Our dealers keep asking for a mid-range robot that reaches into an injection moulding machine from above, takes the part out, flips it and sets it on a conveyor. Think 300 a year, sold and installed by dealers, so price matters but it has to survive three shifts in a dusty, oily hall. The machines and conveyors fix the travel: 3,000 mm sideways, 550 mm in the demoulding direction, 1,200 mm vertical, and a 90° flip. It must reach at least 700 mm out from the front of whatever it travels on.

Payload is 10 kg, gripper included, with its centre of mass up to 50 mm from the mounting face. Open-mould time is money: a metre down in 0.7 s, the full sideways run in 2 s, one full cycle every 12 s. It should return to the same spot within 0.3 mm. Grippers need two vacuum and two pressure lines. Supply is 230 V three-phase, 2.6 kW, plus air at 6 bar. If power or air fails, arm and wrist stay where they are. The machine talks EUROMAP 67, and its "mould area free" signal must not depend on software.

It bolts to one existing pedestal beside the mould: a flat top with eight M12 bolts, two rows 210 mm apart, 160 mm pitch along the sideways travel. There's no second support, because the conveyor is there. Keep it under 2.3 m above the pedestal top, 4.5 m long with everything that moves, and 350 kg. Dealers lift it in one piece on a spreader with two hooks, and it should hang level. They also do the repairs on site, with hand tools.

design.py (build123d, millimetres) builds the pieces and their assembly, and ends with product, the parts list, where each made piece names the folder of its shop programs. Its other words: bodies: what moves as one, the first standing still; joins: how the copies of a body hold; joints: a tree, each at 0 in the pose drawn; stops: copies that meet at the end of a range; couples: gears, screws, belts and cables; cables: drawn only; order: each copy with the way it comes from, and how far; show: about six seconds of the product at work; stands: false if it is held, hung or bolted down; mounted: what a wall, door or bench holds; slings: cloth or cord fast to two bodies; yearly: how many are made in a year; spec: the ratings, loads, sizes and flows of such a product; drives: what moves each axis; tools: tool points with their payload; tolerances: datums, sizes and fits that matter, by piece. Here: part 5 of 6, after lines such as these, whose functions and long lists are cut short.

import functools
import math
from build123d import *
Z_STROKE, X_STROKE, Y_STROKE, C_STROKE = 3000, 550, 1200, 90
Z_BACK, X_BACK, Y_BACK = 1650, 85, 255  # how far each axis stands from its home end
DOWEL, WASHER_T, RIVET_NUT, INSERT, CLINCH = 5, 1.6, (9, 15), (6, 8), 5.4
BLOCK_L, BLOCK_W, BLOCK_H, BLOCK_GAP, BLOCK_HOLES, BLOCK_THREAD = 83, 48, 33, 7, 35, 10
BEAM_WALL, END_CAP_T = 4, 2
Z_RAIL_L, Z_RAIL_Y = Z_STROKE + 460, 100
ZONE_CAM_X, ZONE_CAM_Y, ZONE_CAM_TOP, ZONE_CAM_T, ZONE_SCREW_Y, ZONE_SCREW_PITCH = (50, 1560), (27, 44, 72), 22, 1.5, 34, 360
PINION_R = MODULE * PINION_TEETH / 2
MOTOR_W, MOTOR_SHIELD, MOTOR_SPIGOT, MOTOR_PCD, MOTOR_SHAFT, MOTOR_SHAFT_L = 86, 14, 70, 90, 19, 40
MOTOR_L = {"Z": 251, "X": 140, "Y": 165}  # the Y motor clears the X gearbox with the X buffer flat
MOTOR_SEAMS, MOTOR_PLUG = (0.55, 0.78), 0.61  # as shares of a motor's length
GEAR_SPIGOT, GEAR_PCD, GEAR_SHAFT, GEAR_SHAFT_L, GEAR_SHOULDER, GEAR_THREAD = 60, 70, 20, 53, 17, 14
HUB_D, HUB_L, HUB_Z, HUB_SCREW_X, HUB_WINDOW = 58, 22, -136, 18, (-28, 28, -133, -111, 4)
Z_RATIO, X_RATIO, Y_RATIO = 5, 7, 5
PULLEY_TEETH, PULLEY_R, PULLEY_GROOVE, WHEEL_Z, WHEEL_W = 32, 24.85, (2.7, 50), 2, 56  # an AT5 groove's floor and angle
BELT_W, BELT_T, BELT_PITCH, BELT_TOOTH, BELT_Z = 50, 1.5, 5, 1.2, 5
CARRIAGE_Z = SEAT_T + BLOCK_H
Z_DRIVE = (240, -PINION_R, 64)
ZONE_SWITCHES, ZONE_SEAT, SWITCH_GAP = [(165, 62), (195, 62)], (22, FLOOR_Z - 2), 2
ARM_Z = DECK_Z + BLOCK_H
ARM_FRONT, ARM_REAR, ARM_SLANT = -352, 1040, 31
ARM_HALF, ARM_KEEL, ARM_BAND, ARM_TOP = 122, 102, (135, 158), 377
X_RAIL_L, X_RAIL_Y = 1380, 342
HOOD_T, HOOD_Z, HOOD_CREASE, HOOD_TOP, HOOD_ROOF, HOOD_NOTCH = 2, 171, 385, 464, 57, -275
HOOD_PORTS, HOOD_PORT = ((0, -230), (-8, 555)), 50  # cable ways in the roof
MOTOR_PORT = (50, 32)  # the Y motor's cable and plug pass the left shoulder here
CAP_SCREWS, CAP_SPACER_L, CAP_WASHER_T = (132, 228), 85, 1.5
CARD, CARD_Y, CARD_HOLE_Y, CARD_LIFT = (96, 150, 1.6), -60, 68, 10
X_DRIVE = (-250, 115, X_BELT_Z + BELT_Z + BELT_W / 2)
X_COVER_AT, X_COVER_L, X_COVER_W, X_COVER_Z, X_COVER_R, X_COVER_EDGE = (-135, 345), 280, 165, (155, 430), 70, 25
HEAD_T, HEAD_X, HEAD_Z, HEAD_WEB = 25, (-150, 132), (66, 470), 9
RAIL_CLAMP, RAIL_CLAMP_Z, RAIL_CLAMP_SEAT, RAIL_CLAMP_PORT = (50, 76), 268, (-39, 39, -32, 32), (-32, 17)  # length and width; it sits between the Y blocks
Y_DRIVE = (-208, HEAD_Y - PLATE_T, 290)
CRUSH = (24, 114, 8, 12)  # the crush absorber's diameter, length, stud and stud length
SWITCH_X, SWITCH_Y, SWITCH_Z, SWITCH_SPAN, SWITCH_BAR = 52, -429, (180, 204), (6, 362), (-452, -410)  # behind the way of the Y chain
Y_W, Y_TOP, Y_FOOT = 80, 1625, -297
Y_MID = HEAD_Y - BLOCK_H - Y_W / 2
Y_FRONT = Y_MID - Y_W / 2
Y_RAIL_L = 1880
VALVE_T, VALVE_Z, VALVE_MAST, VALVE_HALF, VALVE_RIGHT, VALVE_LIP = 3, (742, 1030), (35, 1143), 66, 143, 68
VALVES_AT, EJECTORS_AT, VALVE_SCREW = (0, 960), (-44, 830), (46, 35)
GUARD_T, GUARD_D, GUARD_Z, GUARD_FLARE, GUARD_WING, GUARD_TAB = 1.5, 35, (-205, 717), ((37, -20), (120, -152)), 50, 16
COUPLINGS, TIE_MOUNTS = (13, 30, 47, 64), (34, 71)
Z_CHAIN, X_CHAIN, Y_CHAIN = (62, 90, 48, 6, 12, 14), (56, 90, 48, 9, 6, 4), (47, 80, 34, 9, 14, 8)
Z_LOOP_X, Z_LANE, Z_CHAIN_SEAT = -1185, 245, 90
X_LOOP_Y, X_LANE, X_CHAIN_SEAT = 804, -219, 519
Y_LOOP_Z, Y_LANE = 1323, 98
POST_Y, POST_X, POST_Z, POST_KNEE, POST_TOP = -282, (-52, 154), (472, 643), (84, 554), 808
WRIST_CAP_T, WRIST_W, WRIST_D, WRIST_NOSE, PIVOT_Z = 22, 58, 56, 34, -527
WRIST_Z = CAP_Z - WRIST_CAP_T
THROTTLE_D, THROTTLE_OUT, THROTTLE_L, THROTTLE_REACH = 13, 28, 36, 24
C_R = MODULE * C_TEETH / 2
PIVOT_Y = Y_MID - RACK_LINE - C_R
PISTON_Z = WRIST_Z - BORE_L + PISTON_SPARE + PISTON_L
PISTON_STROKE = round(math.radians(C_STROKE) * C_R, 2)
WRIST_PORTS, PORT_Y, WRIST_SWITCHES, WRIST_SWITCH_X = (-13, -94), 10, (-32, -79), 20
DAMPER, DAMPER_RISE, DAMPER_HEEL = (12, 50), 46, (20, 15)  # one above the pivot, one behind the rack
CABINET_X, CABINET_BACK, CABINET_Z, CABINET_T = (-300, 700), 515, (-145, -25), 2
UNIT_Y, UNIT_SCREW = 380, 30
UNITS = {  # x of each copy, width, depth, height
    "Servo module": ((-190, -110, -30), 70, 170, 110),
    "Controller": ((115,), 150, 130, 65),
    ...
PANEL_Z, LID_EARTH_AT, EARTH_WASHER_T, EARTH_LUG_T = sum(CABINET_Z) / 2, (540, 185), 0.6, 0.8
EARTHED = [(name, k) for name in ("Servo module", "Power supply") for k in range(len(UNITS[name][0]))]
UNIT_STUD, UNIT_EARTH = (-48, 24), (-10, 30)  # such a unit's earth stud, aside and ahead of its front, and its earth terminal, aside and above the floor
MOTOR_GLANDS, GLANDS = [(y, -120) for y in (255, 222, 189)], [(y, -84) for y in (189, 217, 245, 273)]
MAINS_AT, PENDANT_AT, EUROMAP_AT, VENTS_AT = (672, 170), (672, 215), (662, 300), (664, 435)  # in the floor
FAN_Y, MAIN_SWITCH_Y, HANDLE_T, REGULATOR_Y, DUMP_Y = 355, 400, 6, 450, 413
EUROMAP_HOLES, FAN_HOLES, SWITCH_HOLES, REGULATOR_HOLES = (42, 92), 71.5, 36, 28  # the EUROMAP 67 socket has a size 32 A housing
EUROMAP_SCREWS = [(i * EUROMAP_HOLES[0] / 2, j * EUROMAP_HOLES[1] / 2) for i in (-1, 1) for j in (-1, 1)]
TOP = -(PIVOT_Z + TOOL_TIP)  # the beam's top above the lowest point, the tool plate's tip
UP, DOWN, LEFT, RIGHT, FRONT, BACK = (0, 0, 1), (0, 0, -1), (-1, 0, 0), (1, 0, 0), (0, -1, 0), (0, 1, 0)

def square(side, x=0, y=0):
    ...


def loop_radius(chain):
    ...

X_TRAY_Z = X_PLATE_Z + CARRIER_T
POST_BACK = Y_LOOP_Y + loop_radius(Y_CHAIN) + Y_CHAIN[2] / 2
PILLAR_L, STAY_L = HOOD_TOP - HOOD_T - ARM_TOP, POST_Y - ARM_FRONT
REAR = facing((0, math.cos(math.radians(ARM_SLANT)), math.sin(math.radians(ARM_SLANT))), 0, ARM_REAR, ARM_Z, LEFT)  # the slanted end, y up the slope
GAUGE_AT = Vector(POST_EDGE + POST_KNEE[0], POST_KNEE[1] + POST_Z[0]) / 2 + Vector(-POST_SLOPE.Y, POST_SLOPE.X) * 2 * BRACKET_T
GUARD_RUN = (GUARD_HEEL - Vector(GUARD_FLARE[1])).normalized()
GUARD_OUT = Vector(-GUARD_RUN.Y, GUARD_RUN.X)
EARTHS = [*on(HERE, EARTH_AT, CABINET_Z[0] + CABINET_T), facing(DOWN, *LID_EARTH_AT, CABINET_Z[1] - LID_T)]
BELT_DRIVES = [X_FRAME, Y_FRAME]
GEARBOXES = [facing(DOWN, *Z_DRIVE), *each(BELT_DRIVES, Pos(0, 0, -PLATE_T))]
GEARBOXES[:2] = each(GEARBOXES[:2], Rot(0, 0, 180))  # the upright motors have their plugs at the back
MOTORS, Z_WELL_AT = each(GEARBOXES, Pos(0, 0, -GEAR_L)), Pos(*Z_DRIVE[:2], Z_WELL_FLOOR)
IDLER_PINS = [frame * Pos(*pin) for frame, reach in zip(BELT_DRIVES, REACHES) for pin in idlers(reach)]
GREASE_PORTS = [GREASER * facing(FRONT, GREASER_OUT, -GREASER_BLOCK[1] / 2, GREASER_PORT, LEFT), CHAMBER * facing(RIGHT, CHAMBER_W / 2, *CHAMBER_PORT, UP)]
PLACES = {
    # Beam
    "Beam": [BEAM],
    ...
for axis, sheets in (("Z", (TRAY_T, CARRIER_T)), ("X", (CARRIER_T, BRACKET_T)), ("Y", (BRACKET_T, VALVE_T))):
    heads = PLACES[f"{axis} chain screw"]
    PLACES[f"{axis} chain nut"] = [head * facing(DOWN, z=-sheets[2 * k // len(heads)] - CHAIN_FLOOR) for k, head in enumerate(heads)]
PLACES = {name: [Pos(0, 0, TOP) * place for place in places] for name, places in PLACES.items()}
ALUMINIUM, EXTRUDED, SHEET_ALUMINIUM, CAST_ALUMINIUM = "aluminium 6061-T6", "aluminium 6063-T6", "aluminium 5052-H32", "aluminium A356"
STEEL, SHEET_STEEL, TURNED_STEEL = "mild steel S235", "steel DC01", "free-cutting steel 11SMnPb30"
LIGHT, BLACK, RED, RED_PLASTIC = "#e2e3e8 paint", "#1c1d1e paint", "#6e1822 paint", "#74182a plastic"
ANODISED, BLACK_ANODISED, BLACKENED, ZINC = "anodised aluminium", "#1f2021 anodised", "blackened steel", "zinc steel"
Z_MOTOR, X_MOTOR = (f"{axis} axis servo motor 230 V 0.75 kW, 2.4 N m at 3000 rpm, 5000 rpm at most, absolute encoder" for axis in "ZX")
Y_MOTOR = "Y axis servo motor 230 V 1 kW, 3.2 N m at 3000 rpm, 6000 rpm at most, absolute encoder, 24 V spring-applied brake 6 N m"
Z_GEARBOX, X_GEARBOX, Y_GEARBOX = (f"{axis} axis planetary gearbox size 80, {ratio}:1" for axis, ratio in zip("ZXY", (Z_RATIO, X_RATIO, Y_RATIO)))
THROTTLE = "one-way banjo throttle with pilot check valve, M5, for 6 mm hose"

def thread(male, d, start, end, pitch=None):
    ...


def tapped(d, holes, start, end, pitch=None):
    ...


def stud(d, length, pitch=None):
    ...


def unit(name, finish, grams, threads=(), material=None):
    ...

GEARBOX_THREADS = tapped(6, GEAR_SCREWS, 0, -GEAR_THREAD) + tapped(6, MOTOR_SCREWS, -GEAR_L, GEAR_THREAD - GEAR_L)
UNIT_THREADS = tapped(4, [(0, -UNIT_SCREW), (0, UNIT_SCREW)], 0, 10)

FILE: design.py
MADE = {
    "Beam": ("structural steel S355", LIGHT), "Bulkhead": (STEEL, LIGHT), "Rail seat": (STEEL, LIGHT), "Rack seat": (STEEL, LIGHT), "Pedestal seat": (STEEL, LIGHT),
    "Rack": ("steel C45", BLACKENED), "Zone cam": (SHEET_STEEL, BLACK), "Eye base": (STEEL, BLACK), "Lifting eye": (STEEL, BLACK), "Stop plate": (STEEL, BLACK),
    "Nut plate": (STEEL, ZINC), "End cap": (STEEL, LIGHT), "End cap lug": (STEEL, LIGHT), "Chain tray": (SHEET_ALUMINIUM, LIGHT), "Cabinet": (SHEET_ALUMINIUM, LIGHT),
    "Cabinet gland end": (SHEET_ALUMINIUM, LIGHT), "Cabinet switch end": (SHEET_ALUMINIUM, LIGHT), "Cabinet lid": (SHEET_ALUMINIUM, LIGHT),
    "Carriage": (CAST_ALUMINIUM, BLACK), "Z pinion": ("case-hardening steel 16MnCr5", "steel"), "Z flange": (ALUMINIUM, BLACK_ANODISED),
    "Grease chamber": ("acetal (POM)", "black plastic"), "Greaser block": (ALUMINIUM, BLACK_ANODISED), "X drive plate": (ALUMINIUM, BLACK_ANODISED),
    "X drive bridge": (ALUMINIUM, BLACK_ANODISED), "X drive cover": ("ABS", RED_PLASTIC), "Z chain bracket": (SHEET_ALUMINIUM, BLACK),
    "X chain tray": (SHEET_ALUMINIUM, BLACK), "End washer": (TURNED_STEEL, BLACKENED), "Pulley stub": ("steel C45", BLACKENED), "Drive bridge": (ALUMINIUM, BLACK_ANODISED),
    "Idler pin": ("steel C45", BLACKENED), "Idler": (ALUMINIUM, ANODISED), "Idler spacer": (TURNED_STEEL, BLACKENED), "Belt clamp": (ALUMINIUM, ANODISED),
    "X profile": (EXTRUDED, LIGHT), "X stop": (ALUMINIUM, BLACK_ANODISED), "X anchor": (ALUMINIUM, ANODISED), "Control card": ("FR4", "green plastic"),
    "Hood": (SHEET_ALUMINIUM, LIGHT), "Card hatch": (SHEET_ALUMINIUM, LIGHT), "Rear plate": (ALUMINIUM, ANODISED), "Rear cap": ("ABS", RED_PLASTIC),
    "X chain base": (SHEET_ALUMINIUM, BLACK), "X chain bracket": (SHEET_ALUMINIUM, BLACK), "Head plate": (ALUMINIUM, BLACK_ANODISED),
    "Y drive plate": (ALUMINIUM, BLACK_ANODISED), "Y drive cover": ("ABS", RED_PLASTIC), "Cover post": ("ABS", "black plastic"), "Y stop": (ALUMINIUM, BLACK_ANODISED),
    "Switch bracket": (STEEL, BLACK), "Chain post front": (SHEET_ALUMINIUM, BLACK), "Chain post back": (SHEET_ALUMINIUM, BLACK), "Y profile": (EXTRUDED, ANODISED),
    "Top plate": (STEEL, ZINC), "Foot plate": (ALUMINIUM, ANODISED), "Y anchor": (ALUMINIUM, ANODISED), "Switch cam": (STEEL, BLACKENED),
    "Valve plate": (SHEET_ALUMINIUM, BLACK), "Valve cover": (SHEET_ALUMINIUM, RED), "Guard": (SHEET_ALUMINIUM, LIGHT), "Wrist cap": (ALUMINIUM, BLACK_ANODISED),
    "Wrist housing": (ALUMINIUM, BLACK_ANODISED), "Rod bush": ("phosphor bronze", "bronze"), "Piston rack": ("stainless steel 420", "stainless steel"),
    "Piston": (ALUMINIUM, "aluminium"), "Wrist pinion": ("alloy steel 42CrMo4", BLACKENED), "Wrist spacer": ("stainless steel 303", "stainless steel"),
    "Wrist axle": ("steel C45", BLACKENED), "Axle bush": ("stainless steel 303", "stainless steel"), "Swivel block": (ALUMINIUM, BLACK_ANODISED),
    "Cheek plate": (SHEET_ALUMINIUM, ANODISED), "Tool plate": (ALUMINIUM, ANODISED),
}
STANDARD = {
    "Z rail screw": "ISO4762 M6x16", "Rack dowel": "ISO2338 8x24", "Rack screw": "ISO4762 M6x20", "Zone cam screw": "ISO7380 M5x8", "Eye screw": "ISO4762 M8x25",
    "Buffer nut": "ISO7040 M8", "End cap screw": "ISO4762 M6x12", "Tray screw": "ISO7380 M6x16", "Cabinet bolt": "ISO7380 M6x16", "Lid screw": "TAPPING 4.2x9.5",
    "Earth stud": "ISO4762 M5x10", "Earth nut": "ISO4032 M5", "Unit screw": "ISO7380 M4x8", "Cable gland": "GLAND M16", "Outer panel screw": "ISO7380 M4x10",
    "Inner panel screw": "ISO7380 M4x8", "Z block screw": "ISO4762 M6x20", "X block screw": "ISO4762 M6x20", "Flange washer": "ISO7089 M6",
    "Flange screw": "ISO4762 M6x25", "Mesh screw": "ISO4026 M6x20", "Chamber insert": "INSERT M5x8", "Chamber screw": "ISO4762 M4x40", "Greaser screw": "ISO4762 M4x45",
    "Wing dowel": "ISO2338 8x24", "Wing screw": "ISO4762 M6x30", "X cover screw": "ISO7380 M5x12", "Bracket screw": "ISO4762 M5x16", "Hub screw": "ISO4762 M6x20",
    "Gearbox screw": "ISO4762 M6x20", "Motor screw": "ISO4762 M6x25", "End screw": "ISO10642 M6x20", "Stub bearing inner": "BEARING 6202",
    "Stub bearing outer": "BEARING 6202", "Stub screw": "ISO4762 M6x45", "Idler bearing inner": "BEARING 6202", "Idler bearing outer": "BEARING 6202",
    "Idler screw": "ISO7380 M8x16", "Clamp screw": "ISO4762 M5x20", "X rail screw": "ISO4762 M6x20", "X stop screw": "ISO4762 M6x30", "X anchor screw": "ISO4762 M8x35",
    "X tension screw": "ISO4762 M6x35", "Card screw": "ISO4762 M3x6", "Hood screw": "ISO7380 M5x10", "Hatch nut": "CLINCH M4", "Hatch screw": "ISO7380 M4x8",
    "Rear plate screw": "ISO7380 M4x16", "Cap screw": "ISO7380 M6x16", "Roof screw": "ISO4762 M6x20", "Head dowel": "ISO2338 5x16", "Head screw": "ISO4762 M8x40",
    "Sunk head screw": "ISO4762 M8x30", "Y block screw": "ISO4762 M6x20", "Y plate screw": "ISO4762 M8x25", "Post screw": "TAPPING 4.8x32",
    "Y stop screw": "ISO4762 M6x25", "Switch bracket screw": "ISO4762 M5x12", "Post stay screw": "ISO7380 M6x12", "Post foot screw": "ISO4762 M6x12",
    "Y rail screw": "ISO4762 M6x20", "Top screw": "ISO4762 M6x30", "Y tension screw": "ISO4762 M8x35", "Y anchor screw": "ISO4762 M5x16", "Cam screw": "ISO10642 M5x16",
    "Valve plate screw": "ISO7380 M5x12", "Valve screw": "ISO4762 M4x10", "Valve cover screw": "TAPPING 4.2x9.5", "Guard screw": "ISO7380 M5x8",
    "Tie screw": "TAPPING 2.9x6.5", "Wrist screw": "ISO4762 M6x50", "Housing screw": "ISO4762 M5x25", "Cap seal": "ORING 46x2", "Rod seal": "ORING 21.5x2.5",
    "Piston seal": "ORING 45x2.5", "Piston screw": "ISO4762 M8x25", "Wrist bearing inner": "BEARING 6001", "Wrist bearing outer": "BEARING 6001",
    "Axle screw": "ISO7380 M6x16", "Tool dowel": "ISO2338 5x30", "Tool plate screw": "ISO4762 M5x35", "Wrist switch screw": "ISO4762 M3x12",
    "Z chain screw": "ISO4762 M5x16", "X chain screw": "ISO4762 M5x16", "Y chain screw": "ISO4762 M5x16", "Z chain nut": "ISO4032 M5", "X chain nut": "ISO4032 M5",
    "Y chain nut": "ISO4032 M5", "Handle screw": "ISO7380 M4x16",
}
PLATED = ("Eye screw", "End cap screw", "Cabinet bolt", "Earth stud", "Motor screw", "Head screw", "Hood screw", "Hatch screw", "Buffer nut", "Y chain screw", "Wrist screw", "Tie screw")
BOUGHT = {
    "Z rail": unit(f"profile rail size 25 low, {Z_RAIL_L} long", "steel", round(2.67 * Z_RAIL_L)),
    "X rail": unit(f"profile rail size 25 low, {X_RAIL_L} long", "steel", round(2.67 * X_RAIL_L)),
    "Y rail": unit(f"profile rail size 25 low, {Y_RAIL_L} long", "steel", round(2.67 * Y_RAIL_L)),
    "Z block": unit("linear ball bearing block size 25 with wipers and grease nipple", "steel", 410, tapped(6, square(BLOCK_HOLES), BLOCK_H, BLOCK_H - BLOCK_THREAD)),
    "X block": unit("linear ball bearing block size 25 with wipers and grease nipple", "steel", 410, tapped(6, square(BLOCK_HOLES), BLOCK_H, BLOCK_H - BLOCK_THREAD)),
    "Y block": unit("linear ball bearing block size 25 with wipers and grease nipple", "steel", 410, tapped(6, square(BLOCK_HOLES), BLOCK_H, BLOCK_H - BLOCK_THREAD)),
    "Rail clamp": unit("clamp for a size 25 low rail, 750 N by springs, opened by air from 4.5 bar, with throttled port for 4 mm hose", "blackened steel", 450, tapped(6, square(BLOCK_HOLES), BLOCK_H, BLOCK_H - BLOCK_THREAD)),
    "Z buffer": unit("rubber buffer 30 x 30 with M8 x 20 stud", "black rubber", 40, stud(8, 20), "rubber"),
    "Rivet nut": unit("blind rivet nut M6, flush, for a 9 mm hole", "zinc steel", 4, tapped(6, [(0, 0)], -BEAM_WALL, -RIVET_NUT[1]), "steel"),
    "Hub plug": unit("sealing plug for a size 80 gearbox window", "light grey plastic", 5, material="HDPE"),
    "Roof grommet": unit("rubber grommet for a 50 mm hole", "black rubber", 3, material="rubber"),
    "Shoulder grommet": unit("rubber grommet for a 32 mm hole", "black rubber", 2, material="rubber"),
    "Circuit breaker": unit("circuit breaker, 3 poles 16 A", "grey plastic", 330, UNIT_THREADS),
    "X buffer": unit("rubber buffer 20 x 28 with M6 stud", "black rubber", 16, stud(6, 10), "rubber"),
    "Y buffer": unit("rubber buffer 20 x 28 with M6 stud", "black rubber", 16, stud(6, 10), "rubber"),
    "Crush absorber": unit("one-shot crush absorber, 8 kN over 80 mm, 640 J, with M8 stud", "black paint", 120, stud(*CRUSH[2:])),
    "Servo module": unit("servo drive 230 V, 6 A rated, 18 A peak, with braking chopper, brake output, quick-stop input and safe torque off", "grey plastic", 1100, UNIT_THREADS),
    "Controller": unit("robot controller 24 V 20 W with CAN and EUROMAP 67 interface", "grey plastic", 700, UNIT_THREADS),
    "Power supply": unit("power supply 230 V to 24 V 5 A, fused", "aluminium", 600, UNIT_THREADS),
    "Safety relay": unit("two-channel safety relay 24 V with enabling input, instant contacts and contacts that open after 0.5 s", "yellow plastic", 300, UNIT_THREADS),
    "Interlock relay": unit("safety relay 24 V for two two-channel sensors, either of which closes its contacts", "yellow plastic", 180, UNIT_THREADS),
    "Contactor": unit("contactor, 3 poles 16 A, coil 24 V", "grey plastic", 400, UNIT_THREADS),
    "Braking resistor": unit("braking resistor 47 ohm 150 W with thermal cut-out", "aluminium", 280, UNIT_THREADS),
    "Earth lock washer": unit("serrated lock washer DIN 6798 A 5.3", "zinc steel", 0.3),
    "Earth lug": unit("crimp ring lug M5 for 2.5 mm2", "nickel", 1.5, material="copper"),
    "Pendant socket": unit("keyed 17-pole panel socket for the pendant, M16", "nickel", 40, stud(16, 8, 1.5)),
    "Gland nut": unit("gland lock nut M16x1.5", "nickel", 5, tapped(16, [(0, 0)], 4, 0, 1.5)),
    "Motor gland": unit("screened cable gland M20x1.5 for cables of 8 to 14 mm", "nickel", 32, stud(20, 8, 1.5)),
    "Motor gland nut": unit("gland lock nut M20x1.5", "nickel", 6, tapped(20, [(0, 0)], 4, 0, 1.5)),
    "Machine socket": unit("50-pole socket in a size 32 A housing, EUROMAP 67", "grey paint", 260, tapped(4, EUROMAP_SCREWS, 0, 10)),
    "Fan": unit("fan 80 x 25, 24 V 2 W", "black plastic", 90, tapped(4, square(FAN_HOLES), 0, 10)),
    "Fan filter": unit("filter guard for an 80 mm fan, with snap-on grille and mat", "black plastic", 25),
    "Main switch": unit("main switch, 3 poles 20 A", "black plastic", 160, tapped(4, square(SWITCH_HOLES), 0, 10)),
    "Switch handle": unit("lockable rotary handle with 48 x 48 front plate", "black plastic", 30),
    "Filter regulator": unit("air filter regulator G1/4, 0.6 MPa", "aluminium", 320, tapped(4, [(s * REGULATOR_HOLES / 2, 0) for s in (-1, 1)], 0, 10)),
    "Dump valve": unit("3/2 soft-start and dump valve G1/4, coil 24 V 2 W, with silencer and pressure switch", "aluminium", 260, tapped(4, [(0, s * REGULATOR_HOLES / 2) for s in (-1, 1)], 0, 10)),
    "Grease cartridge": unit("spring-loaded grease cartridge 60 ml, M10x1", "dark grey plastic", 130, stud(10, 8, 1)),
    "Grease elbow": unit("push-in elbow M5 for 4 mm tube", "black plastic", 4, stud(5, 5)),
    "Throttle": unit(THROTTLE, "nickel", 20, stud(5, 5)),
    "Throttle banjo": unit(THROTTLE, "black plastic", 4),
    "Z gearbox": unit(Z_GEARBOX, "black paint", 1700, GEARBOX_THREADS),
    "Z gearbox input": unit(Z_GEARBOX, "steel", 400, [thread(False, 6, (HUB_SCREW_X, 1, HUB_Z + HUB_L / 2), (HUB_SCREW_X, 14, HUB_Z + HUB_L / 2))]),
    "Z gearbox output": unit(Z_GEARBOX, "steel", 500, tapped(6, [(0, 0)], GEAR_SHAFT_L, GEAR_SHAFT_L - 16)),
    "Z motor": unit(Z_MOTOR, "black paint", 2100),
    "Z motor shield": unit(Z_MOTOR, "aluminium", 250),
    "Z motor rotor": unit(Z_MOTOR, "steel", 650),
    "X gearbox": unit(X_GEARBOX, "black paint", 1700, GEARBOX_THREADS),
    "X gearbox input": unit(X_GEARBOX, "steel", 400, [thread(False, 6, (HUB_SCREW_X, 1, HUB_Z + HUB_L / 2), (HUB_SCREW_X, 14, HUB_Z + HUB_L / 2))]),
    "X gearbox output": unit(X_GEARBOX, "steel", 500, tapped(6, [(0, 0)], GEAR_SHAFT_L, GEAR_SHAFT_L - 16)),
    "X motor": unit(X_MOTOR, "black paint", 2100),
    "X motor shield": unit(X_MOTOR, "aluminium", 250),
    "X motor rotor": unit(X_MOTOR, "steel", 650),
    "Y gearbox": unit(Y_GEARBOX, "black paint", 1700, GEARBOX_THREADS),
    "Y gearbox input": unit(Y_GEARBOX, "steel", 400, [thread(False, 6, (HUB_SCREW_X, 1, HUB_Z + HUB_L / 2), (HUB_SCREW_X, 14, HUB_Z + HUB_L / 2))]),
    "Y gearbox output": unit(Y_GEARBOX, "steel", 500, tapped(6, [(0, 0)], GEAR_SHAFT_L, GEAR_SHAFT_L - 16)),
    "Y motor": unit(Y_MOTOR, "black paint", 2900),
    "Y motor shield": unit(Y_MOTOR, "aluminium", 250),
    "Y motor rotor": unit(Y_MOTOR, "steel", 850),
    "Key": unit("parallel key DIN 6885 A 6x6x28", "steel", 8),
    "Pulley": unit("toothed pulley 32 AT5 for a 50 mm belt, bore 20 H7 with keyway", "aluminium", 225, material="aluminium 6061-T6"),
    "Idler shim": unit("shim ring DIN 988 15 x 21 x 2", "steel", 2.7),
    "Idler washer": unit("large washer ISO 7093 M8", "zinc steel", 6),
    "Stub washer": unit("large washer ISO 7093 M6", "zinc steel", 3),
    "X belt": unit("open toothed belt 50 AT5 with flexible steel cords, 1.45 m", "black rubber", 240, material="TPU"),
    "Y belt": unit("open toothed belt 50 AT5 with flexible steel cords, 2.2 m", "black rubber", 365, material="TPU"),
    "Card spacer": unit("hexagon spacer M3 x 10, male-female", "brass", 2, stud(3, 6) + tapped(3, [(0, 0)], CARD_LIFT, CARD_LIFT - 7.5)),
    "Roof pillar": unit("hexagon spacer M6 x 85, male-female", "aluminium", 20, stud(6, 10) + tapped(6, [(0, 0)], PILLAR_L, PILLAR_L - 15)),
    "Cap washer": unit("rubber washer 6.4 x 13 x 1.5", "black rubber", 0.2, material="rubber"),
    "Cap spacer": unit("hexagon spacer M6 x 85, male-female", "zinc steel", 56, stud(6, 8) + tapped(6, [(0, 0)], CAP_SPACER_L, CAP_SPACER_L - 15)),
    "Post stay": unit("hexagon spacer M6 x 70, male-female", "black paint", 17, stud(6, 10) + tapped(6, [(0, 0)], STAY_L, STAY_L - 15)),
    **{name: unit("inductive switch M12x1, 4 mm range, 24 V", "nickel", 25, [thread(True, 12, (0, 0, 40), (0, 0, 0), 1)]) for name in ("Arm-up switch", "Zone switch")},
    **{name: unit("sensor lock nut M12x1", "nickel", 4, tapped(12, [(0, 0)], 4, 0, 1)) for name in ("Switch nut", "Zone switch nut")},
    "Air gauge": unit("air pressure gauge 50 mm, 1 MPa, back stud M10x1", "stainless steel", 70, stud(10, 9, 1)),
    "Gauge nut": unit("lock nut M10x1", "brass", 2.8, tapped(10, [(0, 0)], 4, 0, 1)),
    "Valve terminal": unit("valve terminal, one 5/3 and four 3/2 solenoid valves, six coils 24 V 1 W", "aluminium", 750, tapped(4, [(s * VALVE_SCREW[0], s * VALVE_SCREW[1]) for s in (-1, 1)], 0, 10)),
    "Ejector block": unit("two-circuit vacuum ejector with non-return valves and analogue vacuum switches 24 V", "black plastic", 180, tapped(4, [(0, s * VALVE_SCREW[1]) for s in (-1, 1)], 0, 10)),
    **{name: unit("slot nut M5", "zinc steel", 5, tapped(5, [(0, 0)], 0, -4)) for name in ("Slot nut", "Y anchor nut")},
    "Tie mount": unit("screw-on cable tie mount 8 x 8", "black plastic", 0.4, material="PA6"),
    "Tool coupling": unit("bulkhead quick coupling M8x1 for 6 mm hose", "nickel", 22, stud(8, 9, 1)),
    "Coupling nut": unit("bulkhead nut M8x1", "nickel", 1.4, tapped(8, [(0, 0)], 3, 0, 1)),
    "Rod wiper": unit("wiper ring 22 x 26 x 3.4", "black rubber", 0.6, material="rubber NBR"),
    "Wear band": {**unit("split piston guide tape 8 x 1.5 for a 50 mm bore", "grey plastic", 4, material="PTFE"), "flexible": True},
    "Piston washer": unit("bonded seal washer M8, 8.7 x 14 x 1", "zinc steel", 0.7),
    "Piston magnet": unit("plastic-bonded ring magnet 40 x 48 x 4", "dark grey plastic", 8),
    "Wrist damper": unit("hydraulic shock absorber M12x1, 10 mm stroke, 9 J, with built-in hard stop", "blackened steel", 35, [thread(True, DAMPER[0], (0, 0, -0.5), (0, 0, -DAMPER[1]), 1)]),
    "Damper nut": unit("lock nut M12x1, 14 across flats", "blackened steel", 2, tapped(12, [(0, 0)], 4, 0, 1)),
    "Rack nipple": unit("grease nipple DIN 71412 M6", "zinc steel", 3, stud(6, 5)),
    "Wrist switch": unit("magnetic cylinder switch 24 V with lamp", "black plastic", 8),
    "Z chain": unit("energy chain 90 x 48, 32 links, ends with cable combs", "black plastic", 2450, material="PA6"),
    "X chain": unit("energy chain 90 x 48, 19 links, ends with cable combs", "black plastic", 1360, material="PA6"),
    "Y chain": unit("energy chain 80 x 34, 31 links, ends with cable combs", "black plastic", 1250, material="PA6"),
}
PIECES = {**{name: {"folder": name.lower().replace(" ", "_"), "material": material, "finish": finish} for name, (material, finish) in MADE.items()},
          **{name: {"bought": size, **({"finish": ZINC} if name in PLATED else {})} for name, size in STANDARD.items()}, **BOUGHT}


def every(*names):
    return [f"{name}-{k + 1}" for name in names for k in range(len(PLACES[name]))]


def some(numbers, *names):
    return [f"{name}-{k}" for name in names for k in numbers]


def share(part, parts, *names):
    """Those copies that belong to one of several like units."""
    return [copy for name in names for copy in every(name)[(part - 1) * len(PLACES[name]) // parts:part * len(PLACES[name]) // parts]]

def listed(first, last):
    """The kinds from first to last, as they stand in PLACES."""
    names = list(PLACES)
    return names[names.index(first):names.index(last) + 1]


def spot(x, y, z):
    return [round(x, 2), round(y, 2), round(z + TOP, 2)]


# ---- Bodies
def belt_drive(axis, k):
    """The turning bodies of the X or Y drive, the k-th of the two."""
    idlers = {f"{axis} idler {j}": share(2 * k - 2 + j, 4, "Idler", "Idler bearing outer") for j in (1, 2)}
    return {f"{axis} pulley": every(f"{axis} gearbox output") + some([k], "Pulley", "Pulley stub", "Stub bearing inner", "Stub washer", "Stub screw") + [f"Key-{k + 1}"], **idlers}


def servo_case(axis, k):
    return every(f"{axis} gearbox", f"{axis} motor", f"{axis} motor shield") + share(k, 3, "Motor screw", "Gearbox screw", "Hub plug")


IDLER_FIXED = ("Idler pin", "Idler bearing inner", "Idler shim", "Idler spacer", "Idler washer", "Idler screw", "Stub bearing outer")
Z_ENDS, X_ENDS, Y_ENDS = ((f"{axis} chain screw", f"{axis} chain nut") for axis in "ZXY")
PISTON_KINDS = listed("Piston rack", "Piston magnet")
SWING_KINDS = ["Wrist pinion", "Wrist bearing outer", *listed("Swivel block", "Tool plate screw")]
BODIES = {
    "beam": every(*listed("Beam", "Inner panel screw")) + share(1, 2, *Z_ENDS),
    "carriage": every(*(n for n in listed("Carriage", "Bracket screw") if n != "Z pinion"), "X belt", "Z chain", "X chain") + servo_case("Z", 1) + servo_case("X", 2)
    + share(1, 2, *IDLER_FIXED, *X_ENDS) + share(2, 2, *Z_ENDS),
    "X arm": every(*listed("X profile", "Air gauge"), "Drive bridge", "Y belt", "Y chain") + servo_case("Y", 3) + share(2, 2, *IDLER_FIXED, *X_ENDS) + share(1, 2, "Belt clamp", "Clamp screw", *Y_ENDS),
    "Y arm": every(*(n for n in listed("Y profile", "Wrist switch screw") if n not in PISTON_KINDS + SWING_KINDS)) + share(2, 2, "Belt clamp", "Clamp screw", *Y_ENDS),
    "piston": every(*PISTON_KINDS),
    "tool": every(*SWING_KINDS),
    "Z pinion": every("Z pinion", "Z gearbox output") + some([1], "Key", "End washer", "End screw"),
    **{f"{axis} rotor": every(f"{axis} gearbox input", f"{axis} motor rotor") + [f"Hub screw-{k + 1}"] for k, axis in enumerate("ZXY")},
    **belt_drive("X", 1),
    **belt_drive("Y", 2),
}


def joined(firsts, seconds, how):
    return [[a, b, how] for a, b in zip(firsts, seconds * len(firsts) if len(seconds) == 1 else seconds)]


JOINS = [
    *joined(every("Bulkhead", "Rail seat", "Rack seat", "Pedestal seat"), ["Beam-1"], "weld"),
    *joined(every("Lifting eye", "Stop plate", "Lifting eye"), every("Eye base", "Eye base", "Stop plate"), "weld"),
    *joined(every("End cap lug"), some((1, 1, 2, 2), "End cap"), "weld"),
    *joined(every("Cabinet gland end", "Cabinet switch end"), ["Cabinet-1"], "weld"),
    *joined(every("X chain bracket", "Chain post back"), every("X chain base", "Chain post front"), "weld"),
    *joined(every("Idler pin"), some((1, 1), "X drive plate", "Y drive plate"), "press"),
    *joined(every("Idler bearing outer"), some((1, 1, 2, 2, 3, 3, 4, 4), "Idler"), "press"),
    *joined(every("Wrist bearing outer", "Tool dowel"), ["Wrist pinion-1"], "press"),
    *joined(every("Head dowel"), ["X profile-1"], "press"),
    *(join for k in (1, 2) for join in joined(share(k, 2, "Rack dowel"), [f"Rack seat-{k}"], "press")),
    *joined(every("Wing dowel"), ["Carriage-1"], "press"),
    *joined(every("Pulley stub", "Stub bearing inner"), every("Pulley", "Pulley stub"), "press"),
    *joined(every("Rod bush", "Axle bush"), ["Wrist housing-1"], "press"),
    *joined(every("Hatch nut"), ["Hood-1"], "press"),
    *joined(every("Hub plug"), every("Z gearbox", "X gearbox", "Y gearbox"), "press"),
    # The knurled insert is melted in and the rivet nuts are upset
    ["Chamber insert-1", "Grease chamber-1", "press"],
    *joined(every("Rivet nut"), ["Beam-1"], "crimp"),
    *joined(every("Cover post"), ["Y drive cover-1"], "glue"),
    ["Piston magnet-1", "Piston-1", "glue"],
    ["Cheek plate-1", "Wrist housing-1", "glue"],
    *([f"{axis} gearbox input-1", f"{axis} motor rotor-1", "clamp"] for axis in "ZXY"),
]


# ---- Joints and drives
def spindle(name, on, place):
    return {"name": name, "type": "hinge", "on": on, "moves": name, "at": spot(*place.position), "axis": [round(v) for v in Plane(place).z_dir]}


JOINTS = [
    {"name": "Z", "type": "slide", "on": "beam", "moves": "carriage", "at": spot(0, 0, CARRIAGE_Z), "axis": RIGHT, "range": [-Z_BACK, Z_STROKE - Z_BACK]},
    {"name": "X", "type": "slide", "on": "carriage", "moves": "X arm", "at": spot(0, 0, ARM_Z), "axis": FRONT, "range": [-X_BACK, X_STROKE - X_BACK]},
    {"name": "Y", "type": "slide", "on": "X arm", "moves": "Y arm", "at": spot(0, Y_MID, Y_DRIVE[2]), "axis": DOWN, "range": [-Y_BACK, Y_STROKE - Y_BACK]},
    {"name": "C", "type": "hinge", "on": "Y arm", "moves": "tool", "at": spot(0, PIVOT_Y, PIVOT_Z), "axis": RIGHT, "range": [0, C_STROKE]},
    {"name": "piston", "type": "slide", "on": "Y arm", "moves": "piston", "at": spot(0, Y_MID, PISTON_Z), "axis": UP, "range": [0, PISTON_STROKE]},
    *(spindle(name, "carriage", Pos(*Z_DRIVE)) for name in ("Z pinion", "Z rotor")),
    *(spindle(f"{axis} {name}", on, place) for k, (axis, on) in enumerate((("X", "carriage"), ("Y", "X arm")))
      for name, place in zip(("pulley", "rotor", "idler 1", "idler 2"), (BELT_DRIVES[k], MOTORS[k + 1], *IDLER_PINS[2 * k:]))),
]
# The tool plate itself meets the dampers' rims, which set both angles; the piston has stroke to spare, and keeps the teeth loaded
STOPS = [{"joint": "C", "at": at, "between": ["Tool plate-1", damper]} for at, damper in zip((0, C_STROKE), every("Wrist damper"))]
COUPLES = [
    {"follows": "Z pinion", "drive": "Z", "ratio": round(math.degrees(1 / PINION_R), 5), "between": ["Z pinion-1", "Rack-4"]},
    *({"follows": f"{axis} pulley", "drive": axis, "ratio": sense * 360 / (PULLEY_TEETH * BELT_PITCH), "between": [f"Pulley-{k}", f"{axis} anchor-1"], "belt": f"{axis} belt-1"}
      for k, axis, sense in ((1, "X", -1), (2, "Y", 1))),
    *({"follows": f"{axis} rotor", "drive": f"{axis} {wheel}", "ratio": ratio, "between": every(f"{axis} gearbox input", f"{axis} gearbox output"), "unit": True}
      for axis, wheel, ratio in (("Z", "pinion", Z_RATIO), ("X", "pulley", X_RATIO), ("Y", "pulley", Y_RATIO))),
    {"follows": "C", "drive": "piston", "ratio": round(math.degrees(1 / C_R), 5), "between": ["Wrist pinion-1", "Piston rack-1"]},
]
# Forces: motor torque x ratio x 0.94 over the pitch radius. On X and Y the controller keeps the peak to 1300 N; the belts' teeth bear 1470 N at 3 m/s.
# Both belts are drawn to 1300 N, so that the short span keeps 250 N at the peak. The Y brake holds three times the arm with its payload.
# Wrist: 0.6 MPa on the 50 mm bore, less the seals' drag, is 33 N m toward the forward stop and, less the rod, 27 N m toward the lower one.
# The controller keeps Y to 20 m/s2, at which 10 kg at 50 mm from the tool face asks 31 N m of the forward stop.
# It also keeps the draw of all three axes together to 2.4 kW, as the supply gives 2.6 kW.
DRIVES = [
    {"joint": "Z", "by": every("Z motor", "Z motor rotor"), "rated": 450, "peak": 1350, "speed": 2500},
    {"joint": "X", "by": every("X motor", "X motor rotor"), "rated": 600, "peak": 1300, "speed": 1500},
    {"joint": "Y", "by": every("Y motor", "Y motor rotor"), "rated": 575, "peak": 1300, "speed": 3000, "brake": True},
    {"joint": "piston", "by": every("Wrist housing", "Piston"), "rated": 900, "peak": 900, "speed": 80},
]


# ---- Cables and hoses
def on_body(body, *points):
    """Points (x, y, z) or (x, y, z, heading) of a cable that are fast to that body."""
    return [[body, spot(*p[:3]), *(list(way) for way in p[3:])] for p in points]


def in_chain(name, chain, lane, fixed_body, moving_body):
    """A cable's way through an energy chain, from its fixed to its moving end."""
    frame, r, (fixed, moving) = Plane(Pos(0, 0, -TOP) * PLACES[name][0]), loop_radius(chain), (-links * chain[0] - 14 for links in chain[4:])

    def at(x, y, turn):
        return *frame.from_local_coords((x, y, lane)), [round(v, 3) for v in frame.x_dir.rotate(Axis((0, 0, 0), frame.z_dir), turn)]

    bend = [at(r * math.sin(math.radians(a)), -r * math.cos(math.radians(a)), a) for a in (0, 45, 90)]
    return on_body(fixed_body, at(fixed, -r, 0), *bend) + on_body(moving_body, at(0, r, 180), at(moving, r, 180))


def cable(d, *through, finish="black rubber"):
    return {"d": d, "finish": finish, "through": sum(through, [])}


def socket(name, k=0, x=0, h=64):
    """Where a cable plugs into the front of a unit, at that height in the cabinet."""
    return UNITS[name][0][k] + x, UNIT_Y - UNITS[name][2] / 2, CABINET_Z[0] + h


def wire(d, start, end, lane, finish="grey plastic"):
    """Links two units along the cabinet's front; an end on the fan has a heading of its own."""
    step = math.copysign(4 * d, end[0] - start[0])
    ends = [p if len(p) > 3 else (*p, way) for p, way in ((start, FRONT), (end, BACK))]
    run = [(p[0] + s * step * (1 + (len(p) > 3)), lane, p[2], (math.copysign(1, step), 0, 0)) for p, s in ((start, 1), (end, -1))]
    return cable(d, on_body("beam", ends[0], *run, ends[1]), finish=finish)


def to_floor(d, start, x, y):
    """From a unit along the cabinet's front, and down to a socket in its floor."""
    run = [(along, min(y, start[1] - 5 * d), start[2], RIGHT) for along in (start[0] + 5 * d, x - 50)]
    return cable(d, on_body("beam", (*start, FRONT), *run, (x, y, CABINET_Z[0] + CABINET_T, DOWN)), finish="grey plastic")


def to_z_chain(start, gland, lane):
    """From a unit in the cabinet through its gland and the Z chain to the carriage."""
    return on_body("beam", (*start, FRONT), (start[0] - 50, *gland, LEFT), (CABINET_X[0] - 32, *gland, LEFT)) + in_chain("Z chain", Z_CHAIN, lane, "beam", "carriage")


def to_hood(lane):
    """From the Z chain through the X chain and its bracket, down under the hood."""
    x, y = HOOD_PORTS[1]
    return (on_body("carriage", (X_LANE - 20 - lane, X_COVER_AT[1], X_TRAY_Z + 20, BACK)) + in_chain("X chain", X_CHAIN, -lane, "carriage", "X arm")
            + on_body("X arm", (X_LANE + 65, y - 20 + lane, X_CHAIN_SEAT + 24, RIGHT), (x - 45, y + lane, X_CHAIN_SEAT + 22, RIGHT), (x, y + lane, HOOD_TOP, DOWN), (x + lane, y - 70, ARM_TOP + 36, FRONT)))


def behind_carriage(lane, y):
    """From the Z chain over its bracket, and along the carriage's back under the X arm."""
    return on_body("carriage", (X_DRIVE[0], Z_LANE + lane, Z_CHAIN_SEAT + 16, (3, 0, -1)), (-70, y, 47, RIGHT), (120, y, 47, RIGHT))


def to_valves(lane, end):
    """From under the hood up the chain post, through the Y chain and the valve plate."""
    x, y = HOOD_PORTS[0]
    return (on_body("X arm", (x + lane, y, HOOD_TOP, UP), (Y_LANE / 2 + lane, y + 8, POST_KNEE[1], (1, 0, 1))) + in_chain("Y chain", Y_CHAIN, lane, "X arm", "Y arm")
            + on_body("Y arm", (72, Y_FRONT + 22, 860 - 2 * lane, (-1, 0, -1)), (45.5, Y_FRONT - 2, 845 - 2 * lane, FRONT), (*end, UP)))


def down_guard(x, start):
    """From the valves down the guard to its flare."""
    return on_body("Y arm", (*start, DOWN), (x, Y_FRONT - 17, VALVE_Z[0], DOWN), (x, Y_FRONT - 17, GUARD_FLARE[0][1], DOWN))


def through_flare(u, depth, aside=0):
    p = Vector(GUARD_FLARE[1]) + GUARD_RUN * u + GUARD_OUT * depth
    return p.X, Y_FRONT - GUARD_D / 2 + GUARD_T + aside, p.Y, (round(GUARD_OUT.X, 3), 0, round(GUARD_OUT.Y, 3))


def plug(k, end, way):
    """An end of a motor's plug: 1 toward the gearbox, -1 away from it."""
    return *(MOTORS[k] * Pos(0, MOTOR_W / 2 + 16, 22 * end - round(MOTOR_PLUG * MOTOR_L["ZXY"[k]]))).position, way


def barrel(k, way):
    """The mouth of an earth lug."""
    return *(EARTHS[k] * Pos(18, 0, EARTH_WASHER_T + 2.7)).position, way


RIGHT_WALL, LEFT_WALL, VALVE_PORTS_Y, VALVE_PORTS_Z = CABINET_X[1], CABINET_X[0] - CABINET_T, Y_FRONT - 35, VALVES_AT[1] - 55
CARD_Z, WRIST_OUT, WRIST_WAY = ARM_TOP + CARD_LIFT + CARD[2] + 5, WRIST_W / 2 + THROTTLE_OUT, COUPLINGS[-1] + 21
ZONE_FORK, ARM_UP_FORK = (180, 120, 146, FRONT), (122, SWITCH_Y + 25, SWITCH_Z[1] + 50, DOWN)
# Rails and what they feed:
# 230 V three-phase, 16 A: mains gland > main switch > circuit breaker > contactor > the servo modules Z, Y, X (6 A, 18 A peak each). The 24 V supply is fed ahead of the contactor.
# Earth: mains lead > a stud in the cabinet's floor. From studs of their own, wires of 2.5 mm2 join the lid, the 24 V supply and each servo module,
#   and from there each motor cable's earth core its axis. The cabinet's bolts, whose seats are masked like the studs', join the beam.
# Motors: one hybrid cable each from its servo module, with 4 x 1.5 mm2 for power, a pair for the encoder and, on Y, a pair for the brake (24 V, 0.5 A, from the module).
# Each module has its own braking resistor: 3.4 kW at 400 V, against 3.4 kW and 430 J from a full stop of Z.
# 24 V, 5 A: supply > controller (0.8 A), both relays, contactor coil and dump valve (0.6 A), fan (0.1 A), servo logic (1.5 A), and over the bus cable the control card (0.7 A).
# Control card: six valve coils (1 W each) from its driver; two wrist switches and two vacuum switches on its inputs; CAN to the controller.
# Stop: the pendant's stop button and enabling switch, and the machine's EUROMAP 67 stop and gate > safety relay, two channels each. The robot runs inside the cell's fence.
#   At once: quick stop to the modules, which brake under power (Z in 0.25 s and 0.31 m), a signal to the controller, the dump valve, and the valve coils' 24 V in the bus cable's fifth core.
#   After 0.5 s: contactor and safe torque off; the Y brake closes. Without power the modules short the windings of Z and X, which brakes them.
# Mould area free: both arm-up switches, or both zone switches > interlock relay > EUROMAP 67, past the controller, which only reads it. Each pair shares a cable through a Y plug.
# Air, 0.6 MPa: filter regulator > dump valve > all three chains > rail clamp, gauge and valve terminal > wrist cylinder, two pressure and, through the ejectors, two vacuum couplings.
#   Without air the rail clamp's springs hold the Y arm, and the check valves on the cylinder's ports hold the wrist where it is; their short pilot hoses are not drawn
CABLES = [
    cable(11, to_z_chain(socket("Servo module", 2), MOTOR_GLANDS[2], -31), on_body("carriage", (X_DRIVE[0], 196, 170, UP), (X_DRIVE[0], 196, 260, UP), plug(1, 1, UP))),
    cable(13, to_z_chain(socket("Servo module", 1), MOTOR_GLANDS[1], 4), to_hood(4), on_body(
        "X arm", (-25, MOTOR_PORT[0] + 75, ARM_TOP + 16, FRONT), (-(ARM_HALF + HOOD_ROOF) / 2, MOTOR_PORT[0], (HOOD_TOP + HOOD_CREASE) / 2, (-4, 0, 3)), (-170, 0, 420), (Y_DRIVE[0] + 6, -60, 358), plug(2, -1, FRONT))),
    cable(11, to_z_chain(socket("Servo module", 0), MOTOR_GLANDS[0], 28), behind_carriage(28, 212), on_body(
        "carriage", (185, 212, 47, RIGHT), (Z_DRIVE[0], 205, 115, UP), (Z_DRIVE[0], 110, 185), (Z_DRIVE[0], 38, 270, UP), plug(0, 1, UP))),
    cable(7, to_z_chain(socket("Controller", x=-55, h=50), GLANDS[1], -14), to_hood(-15), on_body("X arm", (0, CARD_Y + CARD[1] / 2 - 6, CARD_Z, FRONT))),
    cable(8, on_body("beam", (LEFT_WALL - 27, DUMP_Y - 15, PANEL_Z, FRONT), (LEFT_WALL - 50, Z_LANE + 60, PANEL_Z + 4)), in_chain("Z chain", Z_CHAIN, 16, "beam", "carriage"), to_hood(16),
          on_body("X arm", (14, HOOD_PORTS[0][1] + 70, ARM_TOP + 40, FRONT)), to_valves(12, (12, VALVE_PORTS_Y, VALVE_PORTS_Z)), finish="blue plastic"),
    cable(5, to_z_chain(socket("Interlock relay", x=4, h=100), GLANDS[0], -21.5), behind_carriage(-21.5, 199), on_body(
        "carriage", (ZONE_FORK[0], 199, 120, UP), ZONE_FORK, (*ZONE_SWITCHES[0], ZONE_CAM_TOP + SWITCH_GAP + 50, DOWN))),
    cable(5, on_body("carriage", ZONE_FORK, (*ZONE_SWITCHES[1], ZONE_CAM_TOP + SWITCH_GAP + 50, DOWN))),
    cable(5, to_z_chain(socket("Interlock relay", x=-4, h=100), GLANDS[2], -6.5), to_hood(-7), on_body(
        "X arm", (24, CARD_Y, ARM_TOP + 52, FRONT), (24, -190, CARD_Z + 8, FRONT), (42, -252, 394), (78, -292, 392), (116, -328, 392), (138, ARM_FRONT - 12, 350), ARM_UP_FORK,
        (SWITCH_X + 48, SWITCH_Y, SWITCH_Z[1], LEFT))),
    cable(5, on_body("X arm", ARM_UP_FORK, (ARM_UP_FORK[0], SWITCH_Y + 8, SWITCH_Z[0] + 25, DOWN), (SWITCH_X + 48, SWITCH_Y, SWITCH_Z[0], LEFT))),
    cable(5, on_body("beam", (*socket("Safety relay", x=-16, h=100), FRONT), (270, *GLANDS[3], LEFT), (LEFT_WALL - 28, *GLANDS[3], LEFT), (LEFT_WALL - 52, GLANDS[3][0] + 35, -70, BACK),
                     (LEFT_WALL - 27, DUMP_Y - 15, PANEL_Z + 36, BACK))),
    cable(7, on_body("X arm", (-12, CARD_Y - CARD[1] / 2 + 6, CARD_Z, FRONT), (-12, HOOD_PORTS[0][1] + 45, CARD_Z + 8, FRONT)), to_valves(-12, (28, VALVE_PORTS_Y, VALVE_PORTS_Z))),
    # The hoses of rail clamp and gauge leave the air line at push-in tees, which are not drawn
    cable(4, on_body("X arm", (14, HOOD_PORTS[0][1] + 70, ARM_TOP + 40, LEFT), (-75, -262, ARM_TOP + 33, FRONT), (-44, -326, HEAD_Z[1], UP), (-38, -358, HEAD_Z[1] + 34, FRONT),
                     (RAIL_CLAMP_PORT[0], -390, HEAD_Z[1], DOWN), (RAIL_CLAMP_PORT[0], -390, RAIL_CLAMP_Z + RAIL_CLAMP[0] / 2 + 14, DOWN)), finish="blue plastic"),
    cable(4, on_body("X arm", (Y_LANE / 2 + 12, HOOD_PORTS[0][1] + 8, POST_KNEE[1], RIGHT), (GAUGE_AT.X - 7, (POST_Y + POST_BACK) / 2, GAUGE_AT.Y + 6, (1, 0, -1))), finish="blue plastic"),
    *(cable(6, down_guard(x, start), on_body("Y arm", through_flare(u, -6)), finish="blue plastic")
      for x, u, start in zip((24, 16, 8, 0), COUPLINGS, [(x, VALVE_PORTS_Y - 14, VALVE_PORTS_Z) for x in (-4, -12)] + [(EJECTORS_AT[0], Y_FRONT - y, EJECTORS_AT[1] - 45) for y in (45, 65)])),
    *(cable(d, on_body("Y arm", *((EJECTORS_AT[0], VALVE_PORTS_Y + y, z, DOWN) for z in (VALVE_PORTS_Z, EJECTORS_AT[1] + 45))), finish=finish)
      for d, y, finish in ((6, 0, "blue plastic"), (6, -14, "blue plastic"), (4, 18, "black rubber"))),
    cable(6, down_guard(-8, (-20, VALVE_PORTS_Y, VALVE_PORTS_Z)), on_body(
        "Y arm", through_flare(WRIST_WAY - 3, 0, -3), (60, Y_MID - 18, Y_FOOT + 30), (WRIST_OUT, Y_MID + PORT_Y, WRIST_Z + WRIST_PORTS[0] + THROTTLE_REACH, DOWN))),
    cable(6, down_guard(-16, (-28, VALVE_PORTS_Y, VALVE_PORTS_Z)), on_body(
        "Y arm", through_flare(WRIST_WAY - 3, 0, 3.5), (60, Y_MID - 8, Y_FOOT + 34), (WRIST_OUT, Y_MID + PORT_Y + 11, WRIST_Z + WRIST_PORTS[0], DOWN),
        (WRIST_OUT, Y_MID + PORT_Y, WRIST_Z + WRIST_PORTS[1] + THROTTLE_REACH, DOWN))),
    *(cable(2.5, down_guard(-22 - 3 * k, (-34, VALVE_PORTS_Y + 6 * k, VALVE_PORTS_Z)), on_body(
        "Y arm", through_flare(WRIST_WAY + 4, 0, 3 * k - 1.5), (53, Y_MID - 5, Y_FOOT + 30), (52, Y_MID + 27 + 3 * k, WRIST_Z), (42 + 6 * k, Y_MID + 33 + 10 * k, WRIST_Z + z - 8, DOWN),
        (31 + 3 * k, Y_MID + 33 + 5 * k, WRIST_Z + z - 24, LEFT), (WRIST_SWITCH_X, Y_MID + WRIST_D / 2 + 3.5, WRIST_Z + z - 6, UP))) for k, z in enumerate(WRIST_SWITCHES)),
    cable(4, on_body("carriage", (*(GREASE_PORTS[0] * Pos(0, 16, 8)).position, DOWN), (300, -76, 36), (*(GREASE_PORTS[1] * Pos(0, 16, 8)).position, BACK)), finish="black plastic"),
    cable(10, on_body("beam", (*MAINS_AT, CABINET_Z[0] - 30, UP), (*MAINS_AT, CABINET_Z[0] + 30, UP), (RIGHT_WALL - 70, 230, PANEL_Z + 22), (RIGHT_WALL - 105, 340, PANEL_Z + 10, BACK),
                      (RIGHT_WALL - 60, MAIN_SWITCH_Y - 10, PANEL_Z, RIGHT))),
    cable(3, on_body("beam", (MAINS_AT[0] - 3, MAINS_AT[1], CABINET_Z[0] + 6, UP), (MAINS_AT[0] - 14, MAINS_AT[1], CABINET_Z[0] + 20, LEFT), barrel(0, LEFT)), finish="green plastic"),
    cable(3, on_body("beam", barrel(1, RIGHT), (600, 250, PANEL_Z - 35), (570, 290, PANEL_Z), (600, 250, PANEL_Z + 35), barrel(-1, LEFT)), finish="green plastic"),
    *(cable(3, on_body("beam", barrel(lug, RIGHT), (*socket(*earthed, *UNIT_EARTH), BACK)), finish="green plastic") for lug, earthed in enumerate(EARTHED, 2)),
    cable(8, on_body("beam", (RIGHT_WALL - 60, MAIN_SWITCH_Y + 10, PANEL_Z, LEFT), (545, 380, PANEL_Z), (500, 300, PANEL_Z + 4, LEFT), (*socket("Circuit breaker", x=15), BACK)), finish="grey plastic"),
    wire(7, socket("Circuit breaker", x=-2, h=60), socket("Contactor", x=-8, h=60), 305),
    *(wire(7, socket("Contactor", x=10 * k - 12, h=20), socket("Servo module", k, h=20), 260 - 9 * k) for k in range(3)),
    wire(5, socket("Circuit breaker", x=-15, h=40), socket("Power supply", x=18, h=40), 290),
    wire(4, socket("Power supply", x=-18, h=40), socket("Controller", x=55, h=40), 290),
    wire(4, socket("Power supply", h=60), socket("Safety relay", x=-12, h=60), 298),
    wire(4, socket("Safety relay", x=4, h=80), socket("Contactor", x=-8, h=80), 308),
    *(wire(4, socket("Safety relay", h=88 - 5 * k), socket("Servo module", k, x=15, h=88), 272 - 5 * k) for k in range(3)),
    *(wire(5, socket("Controller", x=12 * k - 30, h=35), socket("Servo module", k, x=15, h=40), 270 - 6 * k) for k in range(3)),
    *(wire(5, socket("Braking resistor", k, h=10), socket("Servo module", k, x=15, h=8), 216 + 6 * k) for k in range(3)),
    *(wire(2, socket("Power supply", x=-10, h=h), (CABINET_X[0] + 25, FAN_Y - 38, CABINET_Z[0] + h, LEFT), 285, finish) for h, finish in ((92, "red plastic"), (96, "black plastic"))),
    to_floor(8, socket("Controller", x=30, h=55), EUROMAP_AT[0], EUROMAP_AT[1] - 25),
    to_floor(5, socket("Safety relay", x=12, h=50), EUROMAP_AT[0], EUROMAP_AT[1] - 12),
    to_floor(6, socket("Controller", x=10, h=55), PENDANT_AT[0], PENDANT_AT[1] + 3),
    to_floor(5, socket("Safety relay", x=18, h=40), PENDANT_AT[0], PENDANT_AT[1] - 3),
    wire(5, socket("Safety relay", x=-12, h=25), socket("Controller", x=68, h=25), 282),
    wire(4, socket("Power supply", x=-4, h=70), socket("Interlock relay", x=4, h=70), 298),
    wire(4, socket("Interlock relay", x=-4, h=50), socket("Controller", x=45, h=50), 298),
    to_floor(5, socket("Interlock relay", x=4, h=92), EUROMAP_AT[0], EUROMAP_AT[1]),
]


# ---- Order of assembly
def put(copies, way, travel=300):
    return {"put": every(copies) if isinstance(copies, str) else copies, "from": [round(v, 4) for v in way], "travel": travel}


def drive(copies, travel=300, way=1):
    """Screws and other parts that go in along their own z, a step for each direction."""
    steps = {}
    for copy in every(copies) if isinstance(copies, str) else copies:
        name, number = copy.rsplit("-", 1)
        steps.setdefault(tuple(round(way * v, 4) + 0 for v in Plane(PLACES[name][int(number) - 1]).z_dir), []).append(copy)
    return [put(batch, heading, travel) for heading, batch in steps.items()]


def bring(copies, *path):
    return {"put": every(copies) if isinstance(copies, str) else copies, "path": [list(move) for move in path]}


def group(name, first, *steps):
    return {"group": name, "steps": [{"put": first}, *steps]}


def servo(axis, k):
    """Gearbox and motor are put together on the bench."""
    return group(f"{axis} servo", every(f"{axis} gearbox", f"{axis} gearbox input", f"{axis} gearbox output"),
                 *drive(every(f"{axis} motor", f"{axis} motor shield", f"{axis} motor rotor"), 120, -1), *drive(share(k, 3, "Motor screw"), 280), *drive([f"Hub screw-{k}"], 80),
                 put([f"Hub plug-{k}"], -Plane(GEARBOXES[k - 1]).y_dir, 40), *drive([f"Key-{k}"], 80))


def belt_side(axis, k, bridge):
    """Pins, gearbox, pulley and idlers go on a drive plate, and the bridge over them."""
    out = Plane(BELT_DRIVES[k - 1]).z_dir
    steps = [*drive(share(k, 2, "Idler pin"), 100, -1), servo(axis, k + 1), put([f"@{axis} servo"], -out, 100), *drive(share(k + 1, 3, "Gearbox screw"), 100),
             group(f"{axis} pulley", [f"Pulley-{k}"], put([f"Pulley stub-{k}"], out, 40)), put([f"@{axis} pulley"], out, 100)]
    for j in (2 * k - 1, 2 * k):
        first, second = (put(some([2 * j - 1 + i], "Idler bearing inner", "Idler bearing outer"), out * s, 40) for i, s in enumerate((-1, 1)))
        steps += [*drive([f"Idler shim-{2 * j - 1}"], 100), group(f"idler {j}", [f"Idler-{j}"], first, put([f"Idler spacer-{j}"], out, 60), second), put([f"@idler {j}"], out, 100),
                  *drive([f"Idler shim-{2 * j}"], 60)]
    steps += [put(some([k], *names), out, 80) for names in (("Stub bearing inner", "Stub bearing outer"), ("Stub washer",), ("Stub screw",))]
    return steps + [*drive(bridge, 60), *drive(share(k, 2, "Idler washer"), 60), *drive(share(k, 2, "Idler screw"), 60)]


def bracket(k, out):
    """A welded lifting bracket, and the end cap beyond it."""
    return [group(f"lifting bracket {k}", [f"Eye base-{k}"], put([f"Stop plate-{k}"], UP, 100), put([f"Lifting eye-{k}"], UP, 120), *drive(some([k], "Z buffer", "Buffer nut"), 40)),
            put([f"Nut plate-{k}"], out, 200), put([f"@lifting bracket {k}"], UP, 150), *drive(share(k, 2, "Eye screw"), 150),
            group(f"end cap {k}", [f"End cap-{k}"], put(share(k, 2, "End cap lug"), -Vector(out), 40)), put([f"@end cap {k}"], out, 80), *drive(share(k, 2, "End cap screw"), 150)]


def earthing(*numbers):
    return [step for name in listed("Earth stud", "Earth nut") for step in drive(some(numbers, name), 30)]


REAR_OUT = Plane(REAR).z_dir
ORDER = [
    {"put": ["Beam-1"]},
    put("Bulkhead", RIGHT, 2900), put(some((1, 3), "Rail seat") + ["Rack seat-1"], UP, 60), put(some((2, 4), "Rail seat") + ["Rack seat-2"], UP, 60),
    put("Pedestal seat", DOWN, 60),
    put("Z rail", UP, 60), *drive("Z rail screw", 60), put(some((1, 3, 5), "Rack"), UP, 60), put(some((2, 4, 6), "Rack"), UP, 60), *drive("Rack screw", 60),
    put("Rack dowel", UP, 60),
    put("Zone cam", UP, 60), *drive("Zone cam screw", 60), *drive("Rivet nut", 40), put("Chain tray", BACK, 200), *drive("Tray screw", 200),
    group("cabinet", ["Cabinet-1"], put("Cabinet gland end", LEFT, 60), put("Cabinet switch end", RIGHT, 60),
          *earthing(*range(1, len(EARTHS))),
          *drive(every("Cable gland", "Motor gland", "Pendant socket", "Machine socket", "Filter regulator"), 100), *drive("Dump valve", 100),
          *(bring([nut], (15, 0, 0), (0, 0, 150)) for nut in every("Motor gland nut") + every("Gland nut")[:len(GLANDS)]), *drive(every("Gland nut")[len(GLANDS):], 150),
          *drive(share(1, 2, "Inner panel screw"), 150), *(bring([copy], (15, 0, 0), (0, 0, 150)) for copy in share(2, 2, "Inner panel screw")),
          put("Fan", UP, 150), *drive("Fan filter", 100), *drive("Outer panel screw", 100), bring("Main switch", (-20, 0, 0), (0, 0, 150)), *drive("Switch handle", 40), *drive("Handle screw", 60)),
    put(["@cabinet"], BACK, 250), *drive("Cabinet bolt", 420), put(every(*UNITS), UP, 250), *drive("Unit screw", 60),
    put("Z block", RIGHT, 2000),
    group("carriage", ["Carriage-1"], put("X block", UP, 100), *drive("X block screw", 60),
          group("chamber", ["Grease chamber-1"], *drive("Chamber insert", 20)), put(["@chamber"], DOWN, 80), *drive("Chamber screw", 80), put("Greaser block", RIGHT, 60), *drive("Greaser screw", 80), *drive("Grease elbow", 250), put("Grease cartridge", UP, 420),
          *drive("Zone switch", 120), *drive("Zone switch nut", 120), *drive("Wing dowel", 40),
          group("X drive", ["X drive plate-1"], *belt_side("X", 1, "X drive bridge")), put(["@X drive"], UP, 120), *drive("Wing screw", 350),
          put("Z chain bracket", BACK, 60), put("X chain tray", BACK, 150), *drive("Bracket screw", 350)),
    put(["@carriage"], UP, 100), *drive("Z block screw", 500),
    group("Z drive", ["Z flange-1"], servo("Z", 1), put(["@Z servo"], UP, 100), *drive(share(1, 3, "Gearbox screw"), 80), *(put([copy], DOWN, 80) for copy in some([1], "Z pinion", "End washer", "End screw"))),
    put(["@Z drive"], UP, 500), *drive("Mesh screw", 80), *drive("Flange washer", 450), *drive("Flange screw", 450),
    *bracket(1, LEFT), *bracket(2, RIGHT),
    group("X arm", ["X profile-1"], put("X rail", DOWN, 60), *drive("X rail screw", 60),
          put(["X stop-1"], DOWN, 60), *drive(share(1, 2, "X stop screw"), 60), *drive(["X buffer-1"], 1200),
          put("Card spacer", UP, 40), put("Control card", UP, 40), *drive("Card screw", 40), put("Roof pillar", UP, 60),
          put("Rear plate", REAR_OUT, 200), *drive("Rear plate screw", 200), *drive("Cap spacer", 200), *drive("Head dowel", 40),
          group("head", ["Head plate-1"], put(every("Y block", "Rail clamp"), FRONT, 60), *drive("Y block screw", 60), put("Y stop", FRONT, 60), *drive("Y stop screw", 60),
                *drive("Crush absorber", 40), *drive("Post stay", 60)),
          put(["@head"], FRONT, 120), *drive("Head screw", 100), *drive("Sunk head screw", 100)),
    put(["@X arm"], FRONT, 1750),
